**Background**

Factories that tend presses and machine tools need a small six-axis industrial arm on its own floor stand. It moves parts between a conveyor and a press through shifts that run round the clock. Plant engineers and system integrators choose it from a catalogue. They compare reach, speed and upkeep before price, so it sits in the middle of the market and cost matters.

**Goals**

- Carry 7 kg at 927 mm reach, measured from the upright axis to the wrist centre. The load's centre may lie 100 mm ahead of the tool flange and 50 mm off its axis.
- Reach at least 280°/s on the three main axes, 480°/s on the next two and 900°/s at the tool.
- Turn at least 150° either way about the upright axis.
- Return to a taught point within ±0.05 mm.
- Hold still when power fails, and remember its position through half a year switched off.
- End a runaway of any main axis at a mechanical stop.
- Bring two 6 mm air lines and 24 V signals to the upper arm, with no loose hoses.

**Constraints**

- 3,000 a year.
- The arm without its stand weighs at most 40 kg.
- The lower arm is at most 230 mm wide, and the forearm passes a 140 mm wide opening.
- The arm's mounting face is 800 mm above the floor, to suit the presses. The stand covers at most 600 x 750 mm. On the conveyor side it reaches no more than 230 mm from the upright axis.
- Tool flange to ISO 9409-1-31.5-4-M5.
- Protection IP67, against coolant and oil.
- One cable from an existing controller cabinet: 200 V three-phase, 1,000 W.

The maker has machining, sheet-metal, welding, painting and assembly halls, and regular suppliers of castings, forgings, mouldings, extrusions, gears, heat treatment and electronics.

The designer's answer:

## What the load asks of each axis

The worst holding case is the arm stretched level. The load's centre lies √(180² + 50²) = 187 mm from the wrist centre, so up to 445 + 442 + 187 = 1,074 mm from the shoulder, and makes 7 × 9.81 × 1.074 = 74 N m. The links, at estimated masses, add about 81 N m. The upright axis carries no weight, but it swings about 14 kg m².

| Axis | Needed, N m | Lasting / peak, N m | Motor | Ratio | Top speed | Motor rpm / limit |
|---|---|---|---|---|---|---|
| J1 | acceleration only | 75 / 215 | 400 W | 81.8 | 375°/s | 5,114 / 6,000 |
| J2 | 155 | 168 / 330 | 600 W | 110.5 | 315°/s | 5,799 / 6,000 |
| J3 | 61 | 75 / 135 | 400 W | 81 | 410°/s | 5,535 / 6,000 |
| J4 | 13 | 20 / 34 | 150 W | 64.3 | 550°/s | 5,893 / 6,000 |
| J5 | 13 | 19 / 34 | 100 W | 75 | 550°/s | 6,875 / 7,000 |
| J6 | 3.4 | 10.5 / 18 | 100 W | 41.7 | 1,000°/s | 6,944 / 7,000 |

J1's peak gives 215 / 14 = 15 rad/s², so full speed takes about 0.43 s. Lasting torques stay within the reducers' ratings and 80% of motor torque times ratio.

## Fitting the drives into a narrow arm

| Choice | Taken | Alternative | Why it loses |
|---|---|---|---|
| Shoulder motor | across the lower arm, with a belt | in line, outside the cheek | 67 + 138 mm on one side and 102 on the other make 307 mm; 230 is allowed |
| Gearing | strain wave | planetary, 1 arcminute of play | 0.27 mm at 927 mm; 0.05 is allowed |
| J6 motor | in the forearm, with belt and bevel gears | in the wrist, ahead of J5's reducer | flange moves from 80 to about 149 mm; J5 then holds over 17 of its 19 N m |
| Cables at the shoulder | through a second cheek | through a hollow reducer | a unit like J1's is 142 mm across; the shoulder barrel is 126 |
| Stand | 250 x 8 square tube | 150 x 5 square tube | seven times softer: 0.13 mm at the load |

The lower arm is therefore an H. Its right cheek carries the reducers' outputs, its left cheek runs on ball bearings, and both motors lie in the bridge. It is 204 mm wide over the covers. The wrist motors lie across the forearm, which is 118 mm wide. They are 88 mm long; the 102 mm motor of J4 would come through the far cover.

## Joints that are located once

Each reducer has its own crossed roller bearing. At J2 and J3 the opposite bearing slides on a hard-anodised trunnion, so the two sides cannot pull against each other. The price is that the right cheek alone carries side load and twist, so its floor and most of its rim are 10 mm thick where the left has 5.

J6's wave generator turns at 166.7 × 50 = 8,333 rpm. That is too fast for grease, so J6 runs in oil between two lip seals.

## Stopping a runaway

At 375°/s the swinging arm holds ½ × 14 × 6.54² = 300 J. A motor that still pushes raises this to about 400 J. J1 meets a soft steel pin on the front of the base. The pin should fold near 890 N m, four times the drive's peak, and absorb about 450 J as it bends. It is replaced from outside.

J2 meets urethane pads, and J3's pin meets urethane buffers. J4 and J6 turn more than once round and have no stop.

## The stand beside the conveyor

J2's peak torque alone tilts the column by ML/EI = 330 N m × 765 mm / (210 GPa × 7.4 × 10⁷ mm⁴) = 0.016 mrad, or 0.018 mm at the load, without counting the braces. These stand at the rear, left and front only. The floor plate ends 200 mm from the axis on the conveyor side.

## Materials and processes at 3,000 a year

Motors and reducers weigh 16 kg together, which leaves 24 kg for everything else. Iron links with the same walls would weigh 2.7 times as much as aluminium ones, so the links are aluminium.

| Pieces | Material | Process | What it asks of the shape |
|---|---|---|---|
| Base, turret, elbow housing, forearm, neck, wrist housing | A356, T6 | gravity die cast, machined | draft, 2.5 mm stock on most machined faces, cored hollows in all but the wrist housing |
| Lower arm | A356, T6 | sand cast, machined | cores for the hollow and both forks |
| Arm and forearm covers, elbow cap | A380 | die cast | 2 to 2.5 mm walls, cast screw lands |
| Trunnions, wrist pivot | 6061-T6 | turned, hard anodised | seats cut small for the coating |
| Wrist nose, pinion sleeve | 6061-T6 | turned | round seats |
| Input and bevel shafts, hub plates, stop pin | C45 | turned | round forms, few milled features |
| Tool flange | 303 stainless | turned, drilled | standard hole pattern |
| Motor plates, connector plate, bottom cover | S235 | laser cut, zinc plated | flat |
| Column, braces, floor plate, top | S235 | sawn or laser cut, welded | top holes made after welding |
| Cable guide tubes | acetal | moulded | even wall, taper |
| Gaskets | nitrile foam | die cut | flat |
| Battery board | FR4 | etched, soldered | flat |

Motors with brakes and encoders, reducers, belts, bevel gears, bearings, seals and connectors are bought. Some reducer housings, pulleys and seals are made to order.

## Cables through every joint

The harness runs through J1, the left sides of J2 and J3, and the centre of J4. A clamp on each link parts the twist. J1 turns 170° over 500 mm of free cable, which is 340° a metre. Counted from the middle of their ranges, J2, J3 and J4 come to 339, 351 and 333, against a rating of 360. Two 4 mm air tubes and a signal lead travel inside to the elbow.

## Assembly and service

1. Build the turret on J1's reducer, set it in the base with motor and belt, and bolt the base to the stand.
2. Slide the lower arm over the turret and join it from both sides. Fit the elbow the same way.
3. Add the neck, forearm and wrist, and tension the wrist's two belts.
4. Draw the harness through the finished joints, clamp it with each joint at mid-range and close the covers.
5. Test for leaks through the turret's port, and set each axis to zero by its marks.

Both arm motors come out under the right cover with the joints left whole. Each takes its joint's only brake with it, so the joint must first stand where its weight holds it against a stop. For J2 the arm leans back to its rear pads, with the forearm upright. For J3 the lower arm stands upright and the forearm hangs down to its lower buffer. As its motor comes free, J2 settles by less than a degree and J3 by up to two. A joint that can't be driven there is first hung from a hoist, once the other joint has brought the forearm level, since a sling straight above the joint holds nothing. J2 takes slings at both elbow and wrist, each good for 155 / 0.445 = 350 N, and J3 takes one at the wrist, against 61 / 0.442 = 140 N. The battery board has a second socket, so the new battery goes in before the old one comes out.

## Check against the brief

| Target | Verdict |
|---|---|
| 7 kg with the stated offsets | Not yet shown: J2 needs 155 of its lasting 168 N m, and 81 of that rests on estimated masses, so the links must be weighed before release. J2's reducer falls to 153 N m at a mean 2,000 rpm, so a fast cycle at full stretch must be slowed, which the buyer has yet to be asked about |
| 927 mm reach | Met: 40 + 445 + 442 |
| Speeds | Met: at least 315, 550 and 1,000°/s |
| Upright axis ±150° | Met: ±170° |
| ±0.05 mm | To be tested |
| Holding without power | Met: a brake on every motor; J2's holds 2.2 × 110.5 = 243 N m against 155 |
| Half a year's memory | Met: 2,600 mAh / 0.3 mA = 361 days |
| Stops on main axes | J1 to be tested. J3 not shown: its buffers are worked out for 66 J, but at full stretch the load alone brings ½ × 7 × 0.629² × 7.16² = 71 J. Buffers and pin must be sized again before release, with the forearm's mass and the motor's push. J2 missed: its pads take 140 J of the 172 |
| Air and signals | Signals met. Air missed in part: the ports take 6 mm tube, but the tubes inside the arm are 4 mm and pass less air. 6 mm tubes must run right through to the elbow, in wider clamps and between larger fittings, as the present ones take only 4 mm inside; the thicker bundle has to be tested for twist |
| Arm at most 40 kg | Met: 34 kg; 141 kg with stand |
| Widths 230 and 140 mm | Met: 204 and 118 mm |
| Stand | Met: 800 mm high, 540 x 680 mm, 200 mm on the conveyor side |
| Tool flange | Met: 40 mm across, 20 mm bore, four M5 on 31.5 mm, 5 mm pin hole |
| IP67 | To be tested |
| 200 V, 1,000 W, one cable | Voltage and cable met; mean power to be tested on the cycle |
| Round-the-clock running | Life to be tested |
| 3,000 a year | Processes suit it |
| Middle price | Not costed |

The J2 stop is the weakest point. A pair of pads takes about 140 J, while the loaded arm brings 172 J, so it relies on J3's brake slipping. Larger or thicker pads must take the 172 J and the motor's push unaided; their size has to be worked out, and may cost J2 a few degrees. The right cheek is next. At 8 mm it would bear an estimated 50 MPa against a fatigue limit of 60, and a margin of 1.2 is too thin for a sand casting that holds up arm and load. At 10 mm the stress falls at least in proportion, to 50 × 8 / 10 = 40 MPa, which makes the margin 1.5 and costs about 0.2 kg. Beside the motors the rim stays at 5 mm, so strain gauges on the first arm have to show that the peak doesn't lie there. J5 meets metal within 4° past its range, without a cushion, so the shock to its reducer has still to be worked out. The forearm neck and the J2 trunnion ring have heavy sections that may hide voids, so the first castings are radiographed there.

I have yet to draw the larger J2 pads, the resized J3 buffers and pin, and the 6 mm air tubes into the model that follows. All three hold up its release, as does weighing the links.

design.py (build123d, millimetres) builds the pieces and their assembly, and ends with product, the parts list, where each made piece names the folder of its shop programs. Part 1 of 5:

FILE: design.py
"""Six-axis handling arm, 7 kg at 927 mm, on its pedestal.

Each link has its own frame: x to the robot's right, y forward, z up, with the lower arm upright and the forearm level.
"""
import functools
import math
from collections import namedtuple

from build123d import *


# ---- Axes
J2_Y, J2_Z, ARM_L, J4_Z, FOREARM_L, FLANGE_Y = 40, 330, 445, 40, 440, 80
POSE = {"J1": -30.5, "J2": 41, "J3": -35.5, "J4": -37, "J5": 72, "J6": 0}
RANGE = {"J1": (-170, 170), "J2": (-65, 145), "J3": (-70, 190), "J4": (-190, 190), "J5": (-135, 135), "J6": (-360, 360)}

# ---- Shop standards
# The A356 links go out to a heat treater between casting and machining, to be solution treated and aged to T6.
PITCH = {3: 0.5, 4: 0.7, 5: 0.8, 6: 1, 8: 1.25, 10: 1.5, 12: 1.75}
CLEAR = {3: 3.4, 4: 4.5, 5: 5.5, 6: 6.6, 8: 9, 10: 12}
CAP_HEAD = {3: (5.5, 2.5), 4: (7, 3), 5: (8.5, 4), 6: (10, 5), 8: (13, 6), 10: (16, 8)}  # ISO 4762: head, key
BUTTON_HEAD = {4: (7.6, 2.5), 5: (9.5, 3), 6: (10.5, 4)}  # ISO 7380
STOCK, DRAFT, GASKET, LEAD_IN, FIT, PRESS = 2.5, 1.7, 1, 0.5, 0.03, 0.02
K5, ANODISED_FIT = {8: 0.006}, 0.07  # a bearing seat over size; a sliding seat under size, before 0.05 of hard anodising grows on it
SQUEEZE = 0.5  # gaskets are cut from 1.5 closed-cell foam
LAND, LIMITER = {3: 6, 4: 7}, (4.3, 7)  # the cast covers seat on lands in the gaskets' holes, the two steel plates on bonded rings
SEAL_OVER, CORD = 0.3, 1.5  # lip seals over size, O-ring cord
MARK_D, MARK_DEPTH = 2.5, 0.6  # a pair of drilled marks lines up at the zero of each axis
EDGE_BREAK, PLATE_BREAK = 0.3, 0.5  # on the cut edges that a hand meets: the links' (a note, not drawn) and the pedestal's
CLOCK_SLOT = 0.6  # between the centres of the slot for a clocking dowel

# ---- Pedestal
PEDESTAL_H = 800
COLUMN_W, COLUMN_WALL, COLUMN_R, TOP_T = 250, 8, 14, 20
FLOOR_T, FLOOR_OUT, FLOOR_RIGHT, ANCHOR_D, ANCHOR_IN = 15, 340, 200, 18, 35
BRACE_W, BRACE_WALL, BRACE_R, BRACE_DROP, BRACE_LEAN = 50, 5, 7, 140, 15.5
BRACE_TURNS = (0, -90, 180)  # rear, left and front

# ---- Base
BASE_H, BASE_WALL, FOOT_W, FOOT_T, FOOT_R, FOOT_PITCH = 198, 6, 194, 14, 18, 160
BASE_ROWS = [(-STOCK, 95.5, 42), (66, 92.5, 49), (132, 89, 61), (BASE_H + STOCK, 83.5, 82.5)]  # z, half width, corner radius
SCALLOP_AT, SCALLOP_R = 65, 15
DOWEL_D, DOWEL_SPOTS, DOWEL_SLOT = 6, [(88, -45), (-88, -45)], 1.5
PANEL_Y, PANEL_HALF, PANEL_Z, PANEL_R, PANEL_T = -103, 60, (8, 187), 38, 4
WINDOW_HALF, WINDOW_Z, WINDOW_R = 45, (24, 160), 16
SOLE_D, SOLE_DEPTH, SOLE_T, SOLE_PCD, SOLE_OPENING, SOLE_FLANGE = 176, 6, 2, 164, 152, 16
DECK_Z, DECK_T, WELL_D, J1_PAD_Z = 177, 10, 148, 134
J1_PAD_SPOTS, J1_PAD_W, J1_PAD_WEB = [(41, 44), (50, 24)], 14, 8  # each of the J1 motor's two pads hangs from the deck, with a web to the wall

# ---- End stops
# J1: the turret's rear lug meets a tapered pin of soft steel that stands in the open, in a boss on the front of the base. The pin yields at 890 N m,
# four times the drive's peak, and takes 450 J as it bends over; the loaded arm and its drive bring 306 J at full speed, 400 if the motor still pushes.
# A bent pin is driven up out of its socket and renewed, with the robot left where it stands.
STOP_MOUTH, STOP_LEAN, STOP_SOCKET, STOP_BOSS_R = (0, 99.5, 140), 4, (20, 55), 18
STOP_TAPER, STOP_SCREW_Z = [(17, 40), (11, 58), (11, 71)], -40  # diameter and height above the socket
# J2: two pairs of hard urethane pads, on cast seats beside the arm's cheeks, meet the turret's back and its front lug. Either pair takes 140 J or more
# in the 4 to 5 mm before metal meets metal. The loaded arm brings 172 J at full speed, of which J3's slipping brake takes 100.
J2_REAR_PAD, J2_FRONT_PAD, J2_PAD_T, J2_OVERRUN = (24, 48), (30, 30), 10, 0.5
J2_REAR_PAD_RISE, J2_REAR_PAD_TURN, J2_FRONT_PAD_X = 31, 26, 35
J2_SEAT_DEPTH, J2_SEAT_SPREAD, J2_RELIEF_H, J2_RELIEF_SPREAD = 16, 25, 8, 5.5  # each rear seat runs solid into the bridge's floor and the cheek
# J3: a hardened pin in the left cheek runs in a groove of the elbow housing, between two hard urethane buffers. The loaded forearm's 66 J
# crush one by 13 mm at 10 kN: 430 MPa in the pin, and 250 of bearing in its socket. Pads and buffers are renewed after a hit at speed.
J3_STOP_R, J3_STOP_WAY, J3_STOP_PIN, J3_STOP_BOSS, J3_GROOVE, J3_OVERRUN, J3_BUFFER_ARC = 50, 287, (12, 32), 79, (13, 9), 1, 37

# ---- Turret
DRUM_R, DRUM_Z, DRUM_EDGE, TURRET_WALL = 84, (199, 252), 12, 5.5
HUMP_HALF, HUMP_PIVOT, HUMP_EDGE, BARREL_R, JOINT_HALF = 53, (60, 246), 12, 63, 55
FRONT_LUG_HALF, FRONT_LUG_Y, FRONT_LUG_Z = 51, 82.5, (215, 249)

# ---- Lower arm: its side view is a band round these circles (y, z, radius; a negative radius is hollow)
ARM_SIDE = [(0, 0, 65), (130, 135, -120), (310, 258, -300), (0, ARM_L, 60), (507, 235, 600), (157, 112, 250)]
CHEEK_IN, CHEEK_OUT, CHEEK_INSET, ARM_WALL, ARM_EDGE, BRIDGE_Z, BRIDGE_TILT = 58, 80, 3, 5, 5, (103, 236), 6
HUB_IN, HUB_OUT, TRUNNION_SEAT = 57, 67, 68
RIGHT_WALL = 10  # floor and rim of the right cheek, which carries the arm's twist and side load, since the trunnions slide
MOTOR_BAY_Z, MOTOR_BAY_R = (123, 221), 48  # beside the motor plates its rim stays thin
HUB_DOWEL, HUB_DOWEL_PLAY = (6, 16), 0.02  # it slides in, so that nothing is pressed against the reducer's bearing, and the hub plate shuts it in
RING_MOUTH, RING_MOUTH_DEPTH, RING_LEAD = 83.2, 2, 30  # a counterbore and a cone lead the trunnion's O-ring into its bore
ARM_MOTOR_X, ARM_MOTOR_Y, ARM_SLIDE_PITCH, ARM_BELT_X = 66, -41.5, (74, 32), 79.5  # the J2 and J3 motors lie across the bridge
J3_DRIVE_SUNK = 1.5  # the J3 motor and belt lie so much deeper, clear of the cover's crown in the bow of the arm
J3_MOTOR_X, J3_BELT_X = ARM_MOTOR_X - J3_DRIVE_SUNK, ARM_BELT_X - J3_DRIVE_SUNK
ARM_CROWN = [(81, 3), (87, 4.5), (93, 8.5), (97.5, 15.5), (100.5, 26), (102, 40)]  # x, inset of the cover's contour
ARM_COVER_WALL, ARM_COVER_LAND, ARM_LUG_WAY = 2.5, 4, 33
ARM_COVER_SPOTS = [(-55, -5), (9, -52), (52, 9), (-2, 135), (-81, 168), (2, 290), (-71, 342), (32, 401), (-51, 440), (-12, 492), (48, 454)]

# ---- Elbow housing: y, half width, bottom, top, lower and upper corner radius
ELBOW_REAR, ELBOW_FRONT, ELBOW_WALL, ELBOW_R = -60, 71, 4.5, 60
ELBOW_ROWS = [(ELBOW_REAR - STOCK, 52, -62, 88, 11, 15), (-28, 53, -62, 95, 11, 18), (6, 53, -52, 96, 14, 22), (40, 53, -30, 95, 30, 25), (ELBOW_FRONT + STOCK, 52, -12, 92, 50, 50)]
CAP_ROWS = [(ELBOW_REAR - GASKET, 52, -62, 88, 11, 15), (-75, 51, -61, 72, 11, 13), (-101, 46, -31, 30, 10, 10)]
CAP_WALL, CAP_LAND, CAP_SPOTS = 2.5, 4, [(-44, -54), (44, -54), (-44, 66), (44, 66)]
J4_SEAT, J4_PAD_Y, J4_MOTOR_WAY, USER_PAD_Z, BELLY_R = 90, 45, 129, 98, 53.5

# ---- Forearm
NECK_Y, NECK_R = (72, 175), (48.5, 50.5)
NECK_SEAM = (48.7, 100, 1.1)  # radius of its floor, start and width
FIXING_SPOT, FIXING_Z = (40, 194), -30  # a thread for the clip of the user's cable
FOREARM_ROUND = [(50.5, NECK_Y[1] - STOCK), (54, 205), (60, 255)]  # radius, y
FORK_R, FORK_HALF, SIDE_X, CROTCH_Y, CROTCH_TIP, FOREARM_WALL = 38, 31.5, 45, 352, 390, 4.5
FOREARM_SIDE = [(FOREARM_L, 0, FORK_R), (290, 339, -300), (160, 0, 57), (290, -339, -300)]
SIDE_COVER = [(FOREARM_L, 0, FORK_R), (250, 0, FORK_R), (208, 0, 24), (250, 0, FORK_R)]
SIDE_CROWN = [(46, 0, 0), (50, 0.8, 1), (54, 3.5, 5), (57.3, 9.5, 13), (59, 18, 22)]  # x, inset, set-back of the rear end
SIDE_COVER_WALL, SIDE_COVER_LAND = 2, 3
TIP_WASHER = (3, 5.5, 0.5)  # seals the one cover screw that stands inside the gasket, and stays on it
SIDE_COVER_SPOTS = [(207, -17.5), (207, 17.5), (392, -32), (392, 32)]
LEDGE_X, FORK_SEAT, WRIST_PCD, NECK_SPOTS = 41, 38, 60, [(x, z) for x in (-20, 20) for z in (-24, 24)]

# ---- Wrist
WRIST_R, WRIST_HALF = 36, 30
NOSE_D, NOSE_Y, J5_FACE, J6_FACE = 62, 41, 13, 70
BEVEL_MODULE, BEVEL_TEETH, BEVEL_FRONT, BEVEL_BACK, SHAFT_SPAN, BELT_X, PULLEY_L = 1, 20, 7.5, 17, 45, 47, 9
FLANGE_D, FLANGE_BORE, FLANGE_PCD = 40, 20, 31.5  # ISO 9409-1-31.5-4-M5

# ---- Bought units
Motor = namedtuple("Motor", "frame corner case brake_d brake_l encoder_d encoder_l pilot pcd screw shaft reach rotor_d rotor_l socket")
MOTOR_600 = Motor(60, 78, 90, 52, 30, 44, 18, 50, 70, 5, 14, 26, 34, 56, 9)  # 138 long
MOTOR_400 = MOTOR_600._replace(case=72, rotor_l=38)  # 120 long
MOTOR_150 = Motor(40, 52, 66, 36, 22, 32, 14, 30, 46, 4, 8, 19, 21, 42, 7)  # 102 long: the short build for robot wrists, with a flat brake and encoder
MOTOR_100 = MOTOR_150._replace(case=52, rotor_l=28, reach=BELT_X + PULLEY_L - LEDGE_X)  # 88 long
MOTOR_FLANGE, MOTOR_SHOULDER, HUB_L, KEY_W, KEY_L, KEY_AT = 5, 7, 20, 5, 14, 17
Cup = namedtuple("Cup", "size d length teeth_end pcd screw sunk out_d out_pcd out_screw out_bore seal_d")
CUP_32 = Cup(32, 110, 56, 53.5, 100, 5, 15, 80, 58, 8, 26, 112)  # long cup; 66.5 over its rear cover
CUP_25 = Cup(25, 98, 46, 47.5, 90, 4, 14, 65, 44, 6, 26, 100)  # long cup; 54.5 over its rear cover
CUP_NOSE, CUP_PILOT, CUP_HUB, SEAL_W = 8, 82, 22, 6
J1_D, J1_PCD, J1_FIXED_PCD, J1_PILOT, J1_FLANGE, J1_TOP, J1_BORE, J1_INPUT, J1_SEAL_D = 142, 130, 72, 60, (14, 25), 44, 36, -23, 156
J4_D, J4_PCD, J4_BODY, J4_FLANGE, J4_OUT, J4_OUT_D, J4_OUT_PCD, J4_BORE, J4_SHAFT, J4_SEAL_D = 80, 74, 64, 7, 20, 54, 40, 19, 25, 90
J1_SUNK = 5.2  # the turret screws lie in the flange
J1_SPIGOT_D, J1_SPIGOT_L = 49, 2  # on the hollow input shaft: it centres the driven pulley, inside the roots of its teeth
J5_D, J5_BODY, J5_OUT_PCD, J5_PILOT, J5_SEAL_D, WRIST_SEAL_W = 66, 52, 29, 10, 62, 5  # the circular spline is the 66 flange; the body holds the cup and the bearing
J6_D, J6_PCD, J6_RING, J6_OUT_PCD, J6_SEAL, J6_PILOT, J6_STEP = 60, 54, 66, 30, (36, 42, 3), 48, 1.5
J6_INPUT_SEAL = (10, 14, 3)  # J6 runs in oil, between this seal and the one in the nose
SUPPORT_BEARING, WRIST_BEARING, SHAFT_BEARING = (55, 72, 9), (30, 42, 7), (8, 16, 5)  # 6811, 6806, 688
# Each support bearing lies behind a lip seal of its own diameters. Its inner ring slides, so that the reducer alone locates the joint.
SUPPORT_SEAL_W, SEAL_GAP = 7, 0.5
SUPPORT_X, WRIST_BEARING_X = JOINT_HALF - SUPPORT_SEAL_W - SEAL_GAP - SUPPORT_BEARING[2], WRIST_HALF - WRIST_SEAL_W - SEAL_GAP - WRIST_BEARING[2]
TRUNNION_BORE, TRUNNION_MOUTH, TRUNNION_PILOT, TRUNNION_PCD, TRUNNION_T, TRUNNION_TURN, CLAMP_T = 48, 73, 81.5, 89.5, 5, 56, 3
Belt = namedtuple("Belt", "pitch width teeth driver driven")
J1_BELT, J2_BELT, J3_BELT = Belt(5, 15, 50, 22, 36), Belt(5, 15, 83, 22, 30), Belt(5, 15, 122, 22, 22)
J4_BELT, J5_BELT, J6_BELT = Belt(3, 6, 54, 28, 36), Belt(3, 6, 106, 20, 30), Belt(3, 6, 140, 24, 20)
TOOTH = {3: (0.38, 1.2, 0.8), 5: (0.57, 2.1, 1.2)}  # HTD: pitch line above the land, tooth depth, back
LARGE_SLIDE_T, SLIDE_T, SLIDE_TRAVEL = 5, 3, 3
SLIDE_WASHER = {4: (4.3, 9, 0.8), 5: (5.3, 10, 1)}  # ISO 7089: they bridge the slots of the motor plates
PLUG_RING, GEAR_SHIM, CAM_WASHER, CAM_PROUD = (8.2, 11.5, 1), (7, 10, 0.3), (3.2, 9, 0.8), 0.2
PULL_THREAD = {6: (4, 6), 12: (6, 12)}  # ISO 8735: thread and its depth

# ---- Harness
MAIN_LEAD, THIN_LEAD, EARTH_LEAD = 5, 4, 2.5
TRUNK_D, UPPER_D, BUSH_BORE, GUIDE_D, GRIP = 18, 14.3, 9.5, 24, 0.2  # the clamps and the bush are so much smaller than their bundles; the guides are loose
CLIP_W, CLIP_POST, BUSH_L, TERMINAL_T, TERMINAL_END = 12, 30, 10, 0.75, (11, 0, 2)
PANEL_CLIP_SPOT, ELBOW_CLIP_SPOT, PANEL_TRAVEL = (-22, 31), (4, -50), 100
TURRET_CLIP_SPOT, TURRET_CLIP_TURN, TURRET_EARTH_SPOT = (-17, -9), 90, (15, -10)  # on the J2 reducer's back, where a driver reaches through the trunnion

# ---- Connector panel
SOCKET_Z, SOCKET_CUT, SOCKET_PITCH = 64, (66, 36), (83, 32)  # rectangular connector, size 10 B
AIR_SPOTS, VENT_SPOT, SIGNAL_SPOT, EARTH_SPOT = [(-32, 116), (-12, 116)], (8, 116), (31, 116), (-39, 98)
BATTERY_AT, BATTERY_D, BATTERY_L, CLIP_T, CLIP_REACH = (-2, 93), 14.5, 50, 1.4, 8
BOARD_AT, BOARD_SIZE, BOARD_PITCH, BOARD_T, BOARD_LIFT = (-10, 143), (60, 26), 52, 1.6, 6
BOARD_PLUGS = (-16, -4, 12)  # battery, spare battery and outlet

X, Y, Z = Vector(1, 0, 0), Vector(0, 1, 0), Vector(0, 0, 1)
WAYS = {"+X": X, "-X": -X, "+Y": Y, "-Y": -Y, "+Z": Z, "-Z": -Z}
ON = (Align.CENTER, Align.CENTER, Align.MIN)
CENTRE = [(0, 0)]


# ---------------------------------------------------------------- sketching and hole tools
def across(axis, level):
    """The sketch plane square to an axis; its coordinates are (y, z), (x, z) or (x, y)."""
    return {"X": Plane.YZ.offset(level), "Y": Plane.XZ.offset(-level), "Z": Plane.XY.offset(level)}[axis]


def at(way, level, spot=(0, 0), turn=0):
    """A place on a face that looks that way, with z out of the face."""
    origin = across(way[1], level).from_local_coords(spot)
    return Plane(origin, Y if way[1] == "X" else X, WAYS[way]).location * Rot(0, 0, turn)


def polar(r, angle, centre=(0, 0)):
    return centre[0] + r * math.cos(math.radians(angle)), centre[1] + r * math.sin(math.radians(angle))


def circle_of(pcd, count, start=0, centre=(0, 0)):
    return [polar(pcd / 2, start + 360 * k / count, centre) for k in range(count)]


def corners_of(w, h, centre=(0, 0)):
    return [(centre[0] + i * w / 2, centre[1] + j * h / 2) for i, j in ((-1, -1), (1, -1), (1, 1), (-1, 1))]


def band(circles, inset=0):
    """The face inside a band laid anticlockwise round circles (u, v, radius): arcs and their tangents."""
    runs, edges = [], []
    for (u, v, r), (p, q, s) in zip(circles, circles[1:] + circles[:1]):
        a = math.degrees(math.atan2(q - v, p - u) - math.acos((r - s) / math.hypot(p - u, q - v)))
        runs.append((Vector(polar(r - inset, a, (u, v))), Vector(polar(s - inset, a, (p, q)))))
    for (a, b), (c, _) in zip(runs, runs[1:] + runs[:1]):
        edges += [Edge.make_line(a, b), Edge.make_tangent_arc(b, b - a, c)]
    return Face(Wire(edges))


def boxed(half, low, high, r_low, r_high, ridge=0):
    """The circles of a rounded rectangle; with a ridge, top and bottom fall away from the middle by that angle."""
    lift, drop = [(half - r) * math.tan(math.radians(ridge)) for r in (r_low, r_high)]
    right = [(half - r_low, low + r_low + lift, r_low), (half - r_high, high - r_high - drop, r_high)]
    left = [(-u, v, r) for u, v, r in right[::-1]]
    return [(0, low + r_low, r_low), *right, (0, high - r_high, r_high), *left] if ridge else right + left


def arc_slot(r, start, end, width):
    """A round-ended slot along a circle about the origin, between two angles."""
    out, inside, middle = r + width / 2, r - width / 2, (start + end) / 2
    arcs = [(polar(out, start), polar(out, middle), polar(out, end)), (polar(out, end), polar(width / 2, end + 90, polar(r, end)), polar(inside, end)),
            (polar(inside, end), polar(inside, middle), polar(inside, start)), (polar(inside, start), polar(width / 2, start - 90, polar(r, start)), polar(out, start))]
    return Face(Wire([Edge.make_three_point_arc(*arc) for arc in arcs]))


def lofted(axis, sections, ruled=False):
    """A solid through sections (level, face) along an axis."""
    return Solid.make_loft([(across(axis, level) * face).outer_wire() for level, face in sections], ruled)


def prism(axis, face, start, end):
    return Solid.extrude(across(axis, start) * face, WAYS["+" + axis] * (end - start))


def block(x, y, z):
    """A box between two values on each axis."""
    return Solid.make_box(*(abs(b - a) for a, b in (x, y, z)), Plane((min(x), min(y), min(z))))


def boss(way, root, top, spot, r, draft=2):
    """A drafted round boss, r at its top."""
    height = abs(top - root)
    return Solid.make_cone(r + height * math.tan(math.radians(draft)), r, height, Plane(at(way, root, spot)))


def broken(profile):
    """The corners (r, z) of a turned section; a third figure at a corner is its chamfer."""
    points = []
    for before, corner, after in zip(profile[-1:] + profile[:-1], profile, profile[1:] + profile[:1]):
        here = Vector(corner[:2])
        ends = [here + (Vector(p[:2]) - here).normalized() * corner[2] for p in (before, after)] if len(corner) > 2 else [here]
        points += [(p.X, p.Y) for p in ends]
    return points


def half_section(profile):
    """A turned section, ready to revolve about z."""
    return Face(Wire.make_polygon([(r, 0, z) for r, z in broken(profile)]))


def barrel(r, half, centre=(0, 0)):
    """A drum along x, drafted both ways from the middle."""
    end = r - half * math.tan(math.radians(DRAFT))
    return at("+X", 0, centre, 45) * Solid.revolve(half_section([(0, -half), (end, -half), (r, 0), (end, half), (0, half)]), 360, Axis.Z)


def groove(floor, start, width):
    return half_section([(floor, start), (floor + 2, start), (floor + 2, start + width), (floor, start + width)])


# kind: drill, tap (blind), tap through, tap fine (through, pitch 1), ream, mark, sink (flat-bottomed), pocket (milled round), bore (H7, with a lead-in),
# cone (leads an O-ring into a bore of that size) or slot (for a dowel: it points at the pilot, so that the dowel clocks the joint and the pilot alone centres it)
Holes = namedtuple("Holes", "kind way level spots d depth pilots", defaults=[CENTRE])


def places(holes, lift=0):
    """The mouth of each hole, or a place so far above it."""
    return [at(holes.way, holes.level, spot) * Pos(0, 0, lift) for spot in holes.spots]


def zero_mark(way, level, spot):
    """Drilled from 1 above a face at that level."""
    return Holes("mark", way, level + (1 if way[0] == "+" else -1), [spot], MARK_D, MARK_DEPTH + 1)


def hole_tool(kind, d, depth):
    r = d / 2
    wall = [(r, 0), (r, -depth)]
    if kind == "tap":
        core, run_out = (d - PITCH[d]) / 2, depth + 2 * PITCH[d]
        wall += [(core, -depth), (core, -run_out)]
    if kind == "bore":
        wall = [(r + LEAD_IN, 0), (r, -LEAD_IN), (r, -depth)]
    if kind == "cone":
        wall = [(r + depth * math.tan(math.radians(RING_LEAD)), 0), (r, -depth)]
    return Solid.revolve(half_section([(0, 0), *wall, (0, wall[-1][1])]), 360, Axis.Z)


def slot_outlines(holes, inset=0):
    ways = [math.degrees(math.atan2(v - q, u - p)) for (u, v), (p, q) in zip(holes.spots, holes.pilots)]
    return [band([(*polar(side * CLOCK_SLOT / 2, way, spot), (holes.d + FIT) / 2) for side in (-1, 1)], inset) for spot, way in zip(holes.spots, ways)]


def cut_holes(table):
    """Cuts a table of holes in the part that is being built."""
    for holes in table.values():
        if holes.kind == "slot":
            add([Solid.extrude(across(holes.way[1], holes.level) * slot, -holes.depth * WAYS[holes.way]) for slot in slot_outlines(holes)], mode=Mode.SUBTRACT)
        else:
            tool = hole_tool(holes.kind, holes.d, holes.depth)
            add([place * tool for place in places(holes)], mode=Mode.SUBTRACT)


def pitch_r(belt, teeth):
    return teeth * belt.pitch / (2 * math.pi)


def centres(belt):
    """The distance between the pulleys at which the belt is taut."""
    r1, r2, c = pitch_r(belt, belt.driven), pitch_r(belt, belt.driver), belt.teeth * belt.pitch / 2
    for _ in range(20):
        a = math.asin((r1 - r2) / c)
        c = (belt.teeth * belt.pitch - r1 * (math.pi + 2 * a) - r2 * (math.pi - 2 * a)) / (2 * math.cos(a))
    return c


J1_MOTOR_AT = (0, centres(J1_BELT))
J2_MOTOR_WAY, J3_MOTOR_WAY = [side * math.degrees(math.acos(ARM_MOTOR_Y / centres(belt))) for side, belt in ((1, J2_BELT), (-1, J3_BELT))]
J2_MOTOR_AT, J3_MOTOR_AT = polar(centres(J2_BELT), J2_MOTOR_WAY), polar(centres(J3_BELT), J3_MOTOR_WAY, (0, ARM_L))
J4_MOTOR_AT = polar(centres(J4_BELT), J4_MOTOR_WAY, (0, J4_Z))
J5_MOTOR_AT, J6_MOTOR_AT = (FOREARM_L - centres(J5_BELT), 0), (FOREARM_L - centres(J6_BELT), 0)
SHOULDER_AT, ELBOW_AT, ROLL_AT, WRIST_AT = (J2_Y, J2_Z), (0, ARM_L), (0, J4_Z), (FOREARM_L, 0)
TIP_SPOT = polar(WRIST_PCD / 2, 0, WRIST_AT)


# ---------------------------------------------------------------- base
PANEL_SPOTS = [(x, z) for x in (-53, 53) for z in (17, 90, 146)] + [(0, 179)]
BASE_HOLES = {
    "sole recess": Holes("pocket", "-Z", 0, CENTRE, SOLE_D + 2, SOLE_DEPTH),
    "motor pads": Holes("pocket", "-Z", J1_PAD_Z - 6, CENTRE, 146, 6),
    "deck underside": Holes("pocket", "-Z", DECK_Z - DECK_T - 4, CENTRE, 86, 4),
    "sole screws": Holes("tap", "-Z", SOLE_DEPTH, circle_of(SOLE_PCD, 6), 4, 6.1),
    "motor plate screws": Holes("tap", "-Z", J1_PAD_Z, [(side * x, y) for side in (-1, 1) for x, y in J1_PAD_SPOTS[::side]], 5, 13),
    "foot bolts": Holes("drill", "-Z", 0, corners_of(FOOT_PITCH, FOOT_PITCH), CLEAR[10], FOOT_T),
    "dowels": Holes("ream", "-Z", 0, DOWEL_SPOTS[:1], DOWEL_D, 9),
    "well": Holes("pocket", "+Z", BASE_H, CENTRE, WELL_D, BASE_H - DECK_Z),
    "seal seat": Holes("bore", "+Z", BASE_H, CENTRE, J1_SEAL_D, SEAL_W),
    "reducer pilot": Holes("bore", "+Z", DECK_Z, CENTRE, J1_PILOT, DECK_T),
    "reducer screws": Holes("drill", "+Z", DECK_Z, circle_of(J1_FIXED_PCD, 12, 15), CLEAR[5], DECK_T),
    "bolt seats": Holes("sink", "+Z", FOOT_T + 1, corners_of(FOOT_PITCH, FOOT_PITCH), 22, 2),
    "panel screws": Holes("tap", "-Y", PANEL_Y, PANEL_SPOTS, 4, 9.2),
    "earth point": Holes("tap", "+X", FOOT_W / 2, [(40, FOOT_T / 2 + 1)], 5, 7),  # for the user's bonding strap
    "J1 mark": zero_mark("-X", -DRUM_R, (0, BASE_H - 4)),
}
STOP_PLACE = Pos(STOP_MOUTH) * Rot(STOP_LEAN, 0, 0)  # the pin leans with the wall
STOP_HOLES = {"socket": Holes("ream", "+Z", 0, CENTRE, *STOP_SOCKET), "set screw": Holes("tap through", "+Y", STOP_BOSS_R + 0.5, [(0, STOP_SCREW_Z)], 4, 9.5)}


def base_body(inset):
    return lofted("Z", [(z, band(boxed(h, -h, h, r, r), inset)) for z, h, r in BASE_ROWS])


def base_scallops(inset):
    """The four corner scallops over the foot bolts; they open upward."""
    notch = [(u + SCALLOP_AT + 50, v, r) for u, v, r in boxed(50, SCALLOP_AT, SCALLOP_AT + 100, SCALLOP_R, SCALLOP_R)]
    cutter = lofted("Z", [(0, band(notch, -inset)), (210, band(notch, -inset - 4.5))])
    return [Rot(0, 0, turn) * cutter for turn in (0, 90, 180, 270)]


@functools.cache
def base_outside():
    with BuildPart() as body:
        add(base_body(0))
        add(base_scallops(0), mode=Mode.SUBTRACT)
        fillet([edge for edge in body.edges(Select.NEW) if edge.center().Z > FOOT_T], 8)
        with BuildSketch(Plane.XY.offset(-STOCK)):
            RectangleRounded(FOOT_W, FOOT_W, FOOT_R)
        extrude(amount=FOOT_T + STOCK, taper=2)
        with BuildPart():  # the connector box at the rear
            half, top = PANEL_HALF + 1.5, PANEL_Z[1] + 1.5
            arch = [(half - 1, -20, 5), (half - PANEL_R, top - PANEL_R, PANEL_R), (PANEL_R - half, top - PANEL_R, PANEL_R), (1 - half, -20, 5)]
            add(lofted("Y", [(PANEL_Y - STOCK, band(arch)), (-40, band([(u, v + 5, r) for u, v, r in arch]))]))
            split(bisect_by=Plane.XY.offset(-STOCK))
        add(lofted("Z", [(z, band(boxed(8, -97, -76, 3, 3), inset)) for z, inset in ((PANEL_Z[1], 0), (BASE_H - 3, 0.5))]))  # the mate of the turret's rear lug
        flanks = [(30, -19, 3), (0, 0, STOP_BOSS_R), (-30, -19, 3)]
        add(STOP_PLACE * prism("Z", band(flanks), -STOP_SOCKET[1], 0))  # the boss of the J1 stop
    return body.part


def motor_pad():
    middle = sum(map(Vector, J1_PAD_SPOTS), Vector()) / 2
    with BuildSketch() as tee:
        add(band([(*spot, J1_PAD_W / 2) for spot in J1_PAD_SPOTS]))
        with Locations(middle):
            Rectangle(FOOT_W / 4, J1_PAD_WEB, rotation=math.degrees(math.atan2(middle.Y, middle.X)), align=(Align.MIN, Align.CENTER))
        fillet(tee.vertices().sort_by_distance(middle)[:2], 4)
    return prism("Z", tee.face(), J1_PAD_Z - STOCK, DECK_Z)


@functools.cache
def base_room():
    """What the core leaves hollow."""
    ceiling, pad = DECK_Z - DECK_T - STOCK, motor_pad()
    with BuildPart() as room:
        add(base_body(BASE_WALL))
        add(base_scallops(BASE_WALL), mode=Mode.SUBTRACT)
        add(block((-99, 99), (-99, 99), (SOLE_FLANGE, ceiling)), mode=Mode.INTERSECT)
        add([pad, pad.mirror(Plane.YZ)], mode=Mode.SUBTRACT)
        add(prism("Y", band(boxed(WINDOW_HALF, *WINDOW_Z, WINDOW_R, WINDOW_R)), PANEL_Y - 10, -50))
        well = WELL_D / 2 - STOCK
        revolve(half_section([(0, -10), (SOLE_OPENING / 2, -10), (SOLE_OPENING / 2, 30), (J1_PILOT / 2 - STOCK, 30), (J1_PILOT / 2 - STOCK, DECK_Z + STOCK),
                              (well, DECK_Z + STOCK), (well, BASE_H + 10), (0, BASE_H + 10)]), Axis.Z)
    return room.part


def make_base():
    with BuildPart() as base:
        add(base_outside())
        add(base_room(), mode=Mode.SUBTRACT)
        add(block((-120, 120), (PANEL_Y, 130), (0, BASE_H)), mode=Mode.INTERSECT)
        cut_holes(BASE_HOLES)
        with Locations(STOP_PLACE):
            cut_holes(STOP_HOLES)
        with BuildSketch(), Locations(DOWEL_SPOTS[1]):
            SlotCenterToCenter(DOWEL_SLOT, DOWEL_D + FIT)
        extrude(amount=9, mode=Mode.SUBTRACT)
    return base.part


# ---------------------------------------------------------------- turret
def drive_seats(cup, centre):
    """Seats of a cross joint: the reducer from the right, the support bearing and its seal from the left."""
    seat = HUB_IN - cup.length
    return {
        "reducer bore": Holes("bore", "+X", JOINT_HALF, [centre], cup.seal_d, JOINT_HALF - seat),
        "reducer pilot": Holes("bore", "+X", seat, [centre], CUP_PILOT + FIT, 2 * cup.screw + 1),
        "reducer screws": Holes("tap", "+X", seat, circle_of(cup.pcd, 12, 0, centre), cup.screw, 2 * cup.screw + 2),
        "bearing seat": Holes("bore", "-X", -JOINT_HALF, [centre], SUPPORT_BEARING[1] - PRESS, JOINT_HALF - SUPPORT_X),
        "bearing shoulder": Holes("pocket", "-X", -SUPPORT_X, [centre], SUPPORT_BEARING[1] - 4, 4),
    }


def drive_walls(cup, centre):
    """The cast rings round those seats."""
    seat, inner, outer = HUB_IN - cup.length, SUPPORT_BEARING[1] / 2 + 5, cup.seal_d / 2 + 4.5
    rings = [(seat - 2 * cup.screw, 70, outer), (-70, 2 - SUPPORT_X, inner)]
    return [Solid.make_cylinder(r, end - start, Plane(at("+X", start, centre))) for start, end, r in rings]


def drive_core(cup, centre):
    """The cored way through them."""
    seat, wide, narrow, left = HUB_IN - cup.length + STOCK, cup.seal_d / 2 - STOCK, CUP_PILOT / 2 - STOCK, SUPPORT_BEARING[1] / 2 - 2 - STOCK
    steps = [(0, -62), (left, -62), (left, -30), (narrow, -30), (narrow, seat), (wide, seat), (wide, 62), (0, 62)]
    return at("+X", 0, centre) * Solid.revolve(half_section(steps), 360, Axis.Z)


def on_back(rise, turn):
    """Its -y is square to the turret's back, so far up its sweep and so far round."""
    return Pos(0, *HUMP_PIVOT) * Rot(-rise, 0, 0) * Pos(0, -HUMP_PIVOT[0], 0) * Rot(0, 0, turn)


TURRET_SEAT, TURRET_MOUTH = DECK_Z + J1_FLANGE[1], 115
TURRET_FLOOR, TURRET_HAUNCH = TURRET_SEAT + 17, 10  # a haunch on the foot ring feeds the front lug and the side pad as they freeze
TURRET_HOLES = {
    **drive_seats(CUP_32, SHOULDER_AT),
    "J1 pilot": Holes("bore", "-Z", DRUM_Z[0], CENTRE, J1_D + 3 * FIT, TURRET_SEAT - DRUM_Z[0]),
    "J1 screws": Holes("tap", "-Z", TURRET_SEAT, circle_of(J1_PCD, 12, 15), 5, 12.5),
    "pad seats": Holes("sink", "+X", DRUM_R + 4, [(-20, 232), (6, 232)], 11, 3),
    "pad screws": Holes("tap", "+X", DRUM_R + 1, [(-20, 232), (6, 232)], 5, 9.5),
    "plug seat": Holes("sink", "+X", JOINT_HALF, [(-29, 299)], 17, 4.5),
    "leak test port": Holes("tap fine", "+X", JOINT_HALF - 4.5, [(-29, 299)], 8, 10.5),
    "J1 mark": zero_mark("-X", -DRUM_R, (0, DRUM_Z[0] + 4)),
    "J2 mark": zero_mark("+Y", J2_Y + BARREL_R - 1.5, (4 - JOINT_HALF, J2_Z)),
}
BACK_PORT = Holes("tap through", "-Y", 1 - DRUM_R, CENTRE, 6, TURRET_WALL + 1)  # two plugged holes in the turret's back
BACK_PORTS = [on_back(rise, 15) for rise in (4.5, 50)]


def turret_body(inset):
    """The drum, and the back that sweeps up from it to the shoulder."""
    r, (pivot_y, pivot_z) = DRUM_R - inset, HUMP_PIVOT
    with BuildSketch() as plan:
        Circle(r - 1)
        Rectangle(2 * (HUMP_HALF - inset), 200, mode=Mode.INTERSECT)
        fillet(plan.vertices(), HUMP_EDGE - inset)
    front, rear = [plan.face().split(Plane.XZ, keep) for keep in (Keep.BOTTOM, Keep.TOP)]
    with BuildPart() as body:
        with Locations((0, 0, DRUM_Z[0] - STOCK)):
            Cylinder(r, DRUM_Z[1] - inset - DRUM_Z[0] + STOCK, align=ON)
        fillet(body.edges().sort_by(Axis.Z)[-1], DRUM_EDGE - inset)
        add(prism("Z", plan.face(), 230, pivot_z))
        add(prism("Z", front, pivot_z, 300))
        revolve(Pos(0, 0, pivot_z) * rear, Axis((0, pivot_y, pivot_z), -X), 86)
        add(barrel(BARREL_R - inset, JOINT_HALF + STOCK - 2 * inset, SHOULDER_AT))
    return body.part


def lug(half, circles):
    """A lug across the parting plane x = 0."""
    end = band(circles, max(0.5, half * math.tan(math.radians(DRAFT))))
    return lofted("X", [(-half, end), (0, band(circles)), (half, end)], ruled=True)


def front_lug(start, end):
    """The turret's lug that stops J2 forward, or its mate on the lower arm."""
    return lug(FRONT_LUG_HALF, [(y + (start + end) / 2, z, r) for y, z, r in boxed((end - start) / 2, *FRONT_LUG_Z, 2.5, 2.5)])


@functools.cache
def turret_outside():
    shell = turret_body(0)
    with BuildPart() as body:
        add(shell)
        ledges = [edge for edge in body.edges() if abs(abs((edge @ 0.5).X) - HUMP_HALF) < 0.01 and (edge @ 0.5).Z < DRUM_Z[1] + 0.1 and abs((edge % 0.5).Z) < 0.9]
        fillet(ledges, 5)
        add(lug(9.5, [(-78, 203, 3), (-78, 215, 3), (-99, 206, 3), (-99, 203, 3)]))  # rear lug, the stop of J1
        add(front_lug(54, FRONT_LUG_Y))
        ear = [(*polar(44, 140, SHOULDER_AT), 15), (*polar(68, 157, SHOULDER_AT), 3)]  # on the left end of the barrel
        add(lofted("X", [(1 - JOINT_HALF, band(ear)), (0, band(ear, -1.6))]))
        add(lofted("X", [(76, band([(-20, 232, 10), (6, 232, 10)])), (DRUM_R + 2, band([(-20, 232, 8), (6, 232, 8)]))]))  # pad for a user's bracket
    return body.part


@functools.cache
def turret_room():
    """What the core leaves hollow."""
    inside = turret_body(TURRET_WALL)
    with BuildPart() as room:
        add(inside)
        split(bisect_by=Plane.XY.offset(TURRET_FLOOR))
        chamfer(room.edges().group_by(Axis.Z)[0], TURRET_HAUNCH)
        add(drive_walls(CUP_32, SHOULDER_AT), mode=Mode.SUBTRACT)
        add(prism("X", band([(-20, 232, 7), (-20, TURRET_FLOOR, 7), (6, TURRET_FLOOR, 7), (6, 232, 7)]), 71, 90), mode=Mode.SUBTRACT)
        add(boss("-X", 60, 40, TURRET_HOLES["leak test port"].spots[0], 12), mode=Mode.SUBTRACT)
        add(drive_core(CUP_32, SHOULDER_AT))
        with Locations((0, 0, DRUM_Z[0] - 10)):
            Cylinder(TURRET_MOUTH / 2, 40, align=ON)
    return room.part


def side_faces(half, centre, r):
    """What facing both ends of a barrel takes away."""
    return [Solid.make_cylinder(r, 10, Plane(at(way, level, centre))) for way, level in (("+X", half), ("-X", -half))]


def make_turret():
    with BuildPart() as turret:
        add(turret_outside())
        add(turret_room(), mode=Mode.SUBTRACT)
        split(bisect_by=Plane.XY.offset(DRUM_Z[0]))
        add(side_faces(JOINT_HALF, SHOULDER_AT, BARREL_R + 2), mode=Mode.SUBTRACT)
        cut_holes(TURRET_HOLES)
        with Locations(*BACK_PORTS):
            cut_holes({"port": BACK_PORT})
    return turret.part


# ---------------------------------------------------------------- lower arm
ARM_JOINTS = [(CUP_32, (0, 0)), (CUP_25, ELBOW_AT)]
EAR_SPOTS = [spot for _, centre in ARM_JOINTS for spot in circle_of(TRUNNION_PCD, 4, TRUNNION_TURN, centre)]
CLIP_SPOTS, ARM_EARTH_SPOT, CLIP_SEAT = [(-13, 76), (-8, 218), (-10, 350)], (-14, 268), 72
J2_SLIDE_SPOTS, J3_SLIDE_SPOTS = [corners_of(*ARM_SLIDE_PITCH, centre) for centre in (J2_MOTOR_AT, J3_MOTOR_AT)]
ARM_SLIDE_PADS = [(x, *spot) for x, spots in ((ARM_MOTOR_X, J2_SLIDE_SPOTS), (J3_MOTOR_X, J3_SLIDE_SPOTS)) for spot in spots]
FEED_SPOTS, FEED_R = [(2, 103.5), (-82, 103.5)], 7.5  # two ribs carry the bridge's haunches up to the right rim, where their risers stand
J3_STOP_SPOT = polar(J3_STOP_R, J3_STOP_WAY, ELBOW_AT)
ARM_HOLES = {
    "J2 hub": Holes("pocket", "+X", HUB_OUT + 4, CENTRE, 80, 4),
    "J3 hub": Holes("pocket", "+X", HUB_OUT + 4, [ELBOW_AT], 66, 4),
    "J2 pilot": Holes("bore", "+X", HUB_OUT, CENTRE, CUP_32.out_bore, HUB_OUT - HUB_IN),
    "J3 pilot": Holes("bore", "+X", HUB_OUT, [ELBOW_AT], CUP_25.out_bore, HUB_OUT - HUB_IN),
    "J2 screws": Holes("drill", "+X", HUB_OUT, circle_of(CUP_32.out_pcd, 8), CLEAR[CUP_32.out_screw], HUB_OUT - HUB_IN),
    "J3 screws": Holes("drill", "+X", HUB_OUT, circle_of(CUP_25.out_pcd, 8, 0, ELBOW_AT), CLEAR[CUP_25.out_screw], HUB_OUT - HUB_IN),
    "hub dowels": Holes("slot", "+X", HUB_OUT, [polar(cup.out_pcd / 2, 22.5, centre) for cup, centre in ARM_JOINTS], HUB_DOWEL[0], HUB_OUT - HUB_IN + 0.5, [(0, 0), ELBOW_AT]),
    "J2 motor pads": Holes("sink", "+X", ARM_MOTOR_X + 4, J2_SLIDE_SPOTS, 12, 4),
    "J3 motor pads": Holes("sink", "+X", J3_MOTOR_X + 4, J3_SLIDE_SPOTS, 12, 4),
    "J2 slide screws": Holes("tap", "+X", ARM_MOTOR_X, J2_SLIDE_SPOTS, 4, 8.5),
    "J3 slide screws": Holes("tap", "+X", J3_MOTOR_X, J3_SLIDE_SPOTS, 4, 8.5),
    "right cover screws": Holes("tap", "+X", CHEEK_OUT, ARM_COVER_SPOTS, 4, 9),
    "trunnion bores": Holes("bore", "-X", -TRUNNION_SEAT, [(0, 0), ELBOW_AT], TRUNNION_PILOT, TRUNNION_SEAT + 1 - CHEEK_IN),
    "trunnion mouths": Holes("pocket", "-X", -TRUNNION_SEAT, [(0, 0), ELBOW_AT], RING_MOUTH, RING_MOUTH_DEPTH),
    "O-ring leads": Holes("cone", "-X", RING_MOUTH_DEPTH - TRUNNION_SEAT, [(0, 0), ELBOW_AT], TRUNNION_PILOT, (RING_MOUTH - TRUNNION_PILOT) / 2 / math.tan(math.radians(RING_LEAD))),
    "ear seats": Holes("sink", "-X", -TRUNNION_SEAT - 4, EAR_SPOTS, 13, 4),
    "trunnion screws": Holes("tap", "-X", -TRUNNION_SEAT, EAR_SPOTS, 4, 6.1),
    "hub faces": Holes("pocket", "-X", HUB_IN - 4, [(0, 0), ELBOW_AT], 76, 4),
    "clip seats": Holes("sink", "-X", -CLIP_SEAT - 4, [ARM_EARTH_SPOT, *CLIP_SPOTS], 16, 4),
    "earth screw": Holes("tap", "-X", -CLIP_SEAT, [ARM_EARTH_SPOT], 4, 8.5),
    "clip screws": Holes("tap", "-X", -CLIP_SEAT, CLIP_SPOTS, 4, 7),
    "left cover screws": Holes("tap", "-X", -CHEEK_OUT, ARM_COVER_SPOTS, 4, 9),
    "stop pin": Holes("ream", "-X", -J3_STOP_BOSS, [J3_STOP_SPOT], J3_STOP_PIN[0] - PRESS, J3_STOP_BOSS - CHEEK_IN + 1),
    "J2 mark": zero_mark("+Y", ARM_SIDE[0][2] - 2.5, (-CHEEK_IN - 8, 0)),
    "J3 mark": zero_mark("+Z", ARM_L + ARM_SIDE[3][2] - 2.5, (-CHEEK_IN - 8, 0)),
}
# The turret as the lower arm sees it at each stop, and the seats of the pads that then touch it
LEANT_BACK, LEANT_FORWARD = [Rot(end + side * J2_OVERRUN, 0, 0) * Pos(0, -J2_Y, -J2_Z) for side, end in zip((-1, 1), RANGE["J2"])]
LEDGE_Y = FRONT_LUG_Y + J2_PAD_T - (2 * J2_FRONT_PAD_X - J2_FRONT_PAD[0]) * math.tan(math.radians(DRAFT))
REAR_PADS = [LEANT_BACK * on_back(J2_REAR_PAD_RISE, side * J2_REAR_PAD_TURN) * at("+Y", 1 - DRUM_R - J2_PAD_T) for side in (-1, 1)]
FRONT_PADS = [LEANT_FORWARD * Pos(0, LEDGE_Y) * Rot(0, 0, side * DRAFT) * at("-Y", 0, (side * J2_FRONT_PAD_X, sum(FRONT_LUG_Z) / 2)) for side in (-1, 1)]


def arm_slab(inset, half):
    """The side view, drawn out both ways from the parting with draft."""
    end = band(ARM_SIDE, inset + CHEEK_INSET * half / CHEEK_OUT)
    return lofted("X", [(-half, end), (0, band(ARM_SIDE, inset)), (half, end)], ruled=True)


def arm_forks(wall, more=0):
    """The gaps between the cheeks, for the turret and for the elbow, grown by a wall, and by so much more on the right."""
    gaps = boxed(CHEEK_IN, -110, BRIDGE_Z[0], 10, 16, DRAFT), boxed(CHEEK_IN, BRIDGE_Z[1], ARM_L + 110, 38, 10, DRAFT)
    return [Rot(tilt, 0, 0) * prism("Y", band([(x + more * (x > 0), z, r) for x, z, r in gap], -wall), -140, 110) for gap, tilt in zip(gaps, (BRIDGE_TILT, 0))]


def arm_pads():
    """Pads inside the right cheek, on which the reducers' outputs bear."""
    return [boss("-X", CHEEK_IN + 1, HUB_IN - STOCK, centre, cup.out_pcd / 2 + 8, 5) for cup, centre in ARM_JOINTS]


@functools.cache
def arm_outside():
    with BuildPart() as body:
        add(arm_slab(0, CHEEK_OUT + STOCK))
        split(bisect_by=Plane.YZ)
        add(arm_forks(0), mode=Mode.SUBTRACT)
        fillet([edge for edge in body.edges(Select.NEW) if (edge @ 0.5).X > 0.1], ARM_EDGE)
        mirror(about=Plane.YZ)
        add(arm_pads())
        add(arm_lug())
        add(LEANT_FORWARD * block((-FRONT_LUG_HALF, FRONT_LUG_HALF), (FRONT_LUG_Y, LEDGE_Y + 3), FRONT_LUG_Z), mode=Mode.SUBTRACT)
        add(arm_ledge())
        wide, long = [size / 2 + 0.5 for size in J2_REAR_PAD]
        land = boxed(wide, -long, long, 2, 2)
        seat = lofted("Z", [(0, band(land)), (-J2_SEAT_DEPTH, band(boxed(wide + J2_SEAT_SPREAD, -long - 2, long + 2, 4, 4)))])
        relief = lofted("Z", [(0, band(land, -0.5)), (J2_RELIEF_H, band(land, -J2_RELIEF_SPREAD))])
        add([place * seat for place in REAR_PADS])  # the rear pads' seats, sunk into the floor at one corner
        add([place * relief for place in REAR_PADS], mode=Mode.SUBTRACT)
    return body.part


def arm_ledge():
    """The seat of the front pads, along the bridge's lower edge"""
    return LEANT_FORWARD * front_lug(LEDGE_Y, LEDGE_Y + 26)


def arm_lug():
    """A lug on the rim of the right cheek."""
    ends = [(*polar(50, ARM_LUG_WAY, ELBOW_AT), 8), (*polar(69, ARM_LUG_WAY, ELBOW_AT), 7)]
    return lofted("X", [(CHEEK_IN, band(ends)), (CHEEK_OUT - 2, band(ends, 0.6))])


def arm_right_rim():
    """The heavy rim of the right cheek, which runs out on an arc at each end of the motors' bay"""
    with BuildPart() as rim:
        add(block((0, CHEEK_OUT + 10), (-200, 200), (-100, 600)))
        add(arm_slab(RIGHT_WALL, CHEEK_OUT + 10), mode=Mode.SUBTRACT)
        add(prism("X", band([(ARM_MOTOR_Y, z, MOTOR_BAY_R) for z in MOTOR_BAY_Z]), 0, CHEEK_OUT + 10), mode=Mode.SUBTRACT)
    return rim.part

@functools.cache
def arm_room():
    """The pockets of both cheeks and the hollow of the bridge."""
    floor = CHEEK_IN + 1
    with BuildPart() as room:
        add(arm_slab(ARM_WALL, CHEEK_OUT + 8))
        add(arm_forks(ARM_WALL, RIGHT_WALL - ARM_WALL), mode=Mode.SUBTRACT)
        add(arm_right_rim(), mode=Mode.SUBTRACT)
        with BuildSketch(Plane.YZ):  # haunches on both sides of the J2 motor carry the stops' load to the walls
            with Locations((ARM_MOTOR_Y, BRIDGE_Z[0])):
                Rectangle(120, 48)
            add(band([(-79, 117, 10), (*J2_MOTOR_AT, MOTOR_600.frame / 2 + 1.5), (-4, 128, 10), (ARM_MOTOR_Y, 200, 50)]), mode=Mode.SUBTRACT)
        extrude(amount=ARM_MOTOR_X - 12, both=True, mode=Mode.SUBTRACT)
        for y, z in FEED_SPOTS:  # under the motor plate each rib joins the nearest pad
            for top, end in ((z + FEED_R + 0.5, CHEEK_OUT + 10), (J2_SLIDE_SPOTS[0][1], ARM_MOTOR_X - 2)):
                rib = Pos(y + math.copysign(FEED_R, y - ARM_MOTOR_Y), 0) * band(boxed(2 * FEED_R, z - FEED_R, top, FEED_R, FEED_R))
                add(prism("X", rib, ARM_MOTOR_X - 20, end), mode=Mode.SUBTRACT)
        for way, side in (("+X", 1), ("-X", -1)):
            add([boss(way, side * (floor + 2), side * (CHEEK_OUT + 10), spot, 5, 1) for spot in ARM_COVER_SPOTS], mode=Mode.SUBTRACT)
        add([boss("+X", floor, HUB_OUT + STOCK, centre, cup.out_pcd / 2 + 10, 5) for cup, centre in ARM_JOINTS], mode=Mode.SUBTRACT)
        for y, z in ARM_COVER_SPOTS[3:5]:  # a pad on each wall of the bridge feeds its left boss from the haunch
            pad = [(y + math.copysign(FEED_R, y - ARM_MOTOR_Y), end, FEED_R) for end in (FEED_SPOTS[0][1], z)]
            add(prism("X", band(pad), -CHEEK_IN - ARM_WALL - 1, 14 - ARM_MOTOR_X), mode=Mode.SUBTRACT)
        ribs = [[(-12, 25, 2.5), (-38, 88, 2.5)], [(-40, 256, 2.5), (-8, 425, 2.5)]]
        add([lofted("X", [(floor, band(rib, -0.5)), (CHEEK_OUT - 11, band(rib))]) for rib in ribs], mode=Mode.SUBTRACT)
        add([boss("-X", -floor, 1 - TRUNNION_SEAT, centre, 46, 5) for _, centre in ARM_JOINTS], mode=Mode.SUBTRACT)
        add([boss("-X", -floor, -TRUNNION_SEAT - STOCK, spot, 5.5) for spot in EAR_SPOTS], mode=Mode.SUBTRACT)
        add([boss("-X", -floor, -CLIP_SEAT - STOCK, spot, 4.5, 1) for spot in (*CLIP_SPOTS, ARM_EARTH_SPOT)], mode=Mode.SUBTRACT)
        y, z = CLIP_SPOTS[1]  # the clamp's boss is webbed to the bridge's front wall
        add(prism("X", band([(y, z, ARM_WALL / 2), (y + 14, z, ARM_WALL / 2)]), -CLIP_SEAT + 1, -floor - 1), mode=Mode.SUBTRACT)
        for x, y, z in ARM_SLIDE_PADS:  # pads for the motor plates, each webbed to the bridge's wall
            add(boss("+X", x - 4, x + STOCK, (y, z), 4.5), mode=Mode.SUBTRACT)
            add(prism("X", band([(y, z, 5), (y + math.copysign(10, y - ARM_MOTOR_Y), z, 5)]), x - 13, x - 2), mode=Mode.SUBTRACT)
        socket = [(*polar(J3_STOP_R + out, J3_STOP_WAY + aside, ELBOW_AT), 7) for out, aside in ((0.5, -10), (5, 0), (0.5, 10))]
        add(lofted("X", [(-floor, band(socket, -0.5)), (-J3_STOP_BOSS, band(socket))]), mode=Mode.SUBTRACT)
    return room.part


def arm_eyes():
    """Cored holes of the left cheek."""
    return [Solid.make_cylinder(TRUNNION_PILOT / 2 - 2, 20, Plane(at("-X", -CHEEK_IN, centre))) for _, centre in ARM_JOINTS]


def make_lower_arm():
    with BuildPart() as arm:
        add(arm_outside())
        add(arm_room(), mode=Mode.SUBTRACT)
        add(arm_eyes(), mode=Mode.SUBTRACT)
        add(block((-CHEEK_OUT, CHEEK_OUT), (-200, 200), (-100, 600)), mode=Mode.INTERSECT)
        cut_holes(ARM_HOLES)
    return arm.part


# ---------------------------------------------------------------- die-cast covers
# skin and hollow are whole solids; rim and outline are the level and the edge of the joint face; bosses are (spot, radius); land is what lies under a screw's head
Cover = namedtuple("Cover", "way rim outline skin hollow bosses screw land")
RIM_STOCK = GASKET + 0.4


def cover_level(cover, height):
    return cover.rim + height * (1 if cover.way[0] == "+" else -1)


def cover_bosses(cover):
    back = ("-" if cover.way[0] == "+" else "+") + cover.way[1]
    return [boss(back, cover_level(cover, 42), cover_level(cover, -3), spot, r) for spot, r in cover.bosses]


def cover_sinks(cover):
    """Cast recesses for the screw heads."""
    back = ("-" if cover.way[0] == "+" else "+") + cover.way[1]
    sinks = [boss(back, cover_level(cover, 45), cover_level(cover, cover.land), spot, CAP_HEAD[cover.screw][0] / 2 + 0.6) for spot, _ in cover.bosses]
    return [sink.fillet(0.6, [sink.edges().filter_by(GeomType.CIRCLE).sort_by(SortBy.RADIUS)[0]]) for sink in sinks]


def cover_holes(cover):
    back = ("-" if cover.way[0] == "+" else "+") + cover.way[1]
    return {"screws": Holes("drill", back, cover_level(cover, -GASKET), [spot for spot, _ in cover.bosses], CLEAR[cover.screw], cover.land + GASKET)}


def finished_cover(cover):
    with BuildPart() as shell:
        add(cover.skin)
        with BuildPart(mode=Mode.SUBTRACT):
            add(cover.hollow)
            add(cover_bosses(cover), mode=Mode.SUBTRACT)
        add(cover_sinks(cover), mode=Mode.SUBTRACT)
        split(bisect_by=Plane(at(cover.way, cover.rim)))
        with Locations(*[at(cover.way, cover_level(cover, -GASKET), spot) for spot, _ in cover.bosses]):
            Cylinder(LAND[cover.screw] / 2, GASKET, align=ON)
        cut_holes(cover_holes(cover))
    return shell.part


def under(crown, wall):
    """The contours (x, inset, ...) that lie one wall under a crown; they run on past the rim."""
    rows = [(crown[0][0] - RIM_STOCK - 0.9, crown[0][1] + wall - 0.2, *crown[0][2:])]
    for before, row, after in zip(crown, crown[1:], crown[2:]):
        slope = math.atan2(after[1] - before[1], after[0] - before[0])
        rows.append((row[0] - wall * math.sin(slope), row[1] + wall * math.cos(slope), *row[2:]))
    return rows + [(crown[-1][0] - wall, *crown[-1][1:])]


def with_stock(crown):
    return [(crown[0][0] - RIM_STOCK, *crown[0][1:]), *crown[1:]]


def arm_cover(side):
    skin, hollow = [lofted("X", [(side * x, band(ARM_SIDE, inset)) for x, inset in rows]) for rows in (with_stock(ARM_CROWN), under(ARM_CROWN, ARM_COVER_WALL))]
    return Cover("+X" if side > 0 else "-X", side * ARM_CROWN[0][0], band(ARM_SIDE, CHEEK_INSET), skin, hollow, [(spot, 6.8) for spot in ARM_COVER_SPOTS], 4, ARM_COVER_LAND)


def side_cover(side):
    contour = lambda inset, back: band([(y + back * (r < FORK_R), z, r) for y, z, r in SIDE_COVER], inset)
    skin, hollow = [lofted("X", [(side * x, contour(*rest)) for x, *rest in rows]) for rows in (with_stock(SIDE_CROWN), under(SIDE_CROWN, SIDE_COVER_WALL))]
    return Cover("+X" if side > 0 else "-X", side * SIDE_CROWN[0][0], band(SIDE_COVER), skin, hollow, [(spot, 5.2) for spot in SIDE_COVER_SPOTS] + [(TIP_SPOT, 6.8)], 3, SIDE_COVER_LAND)
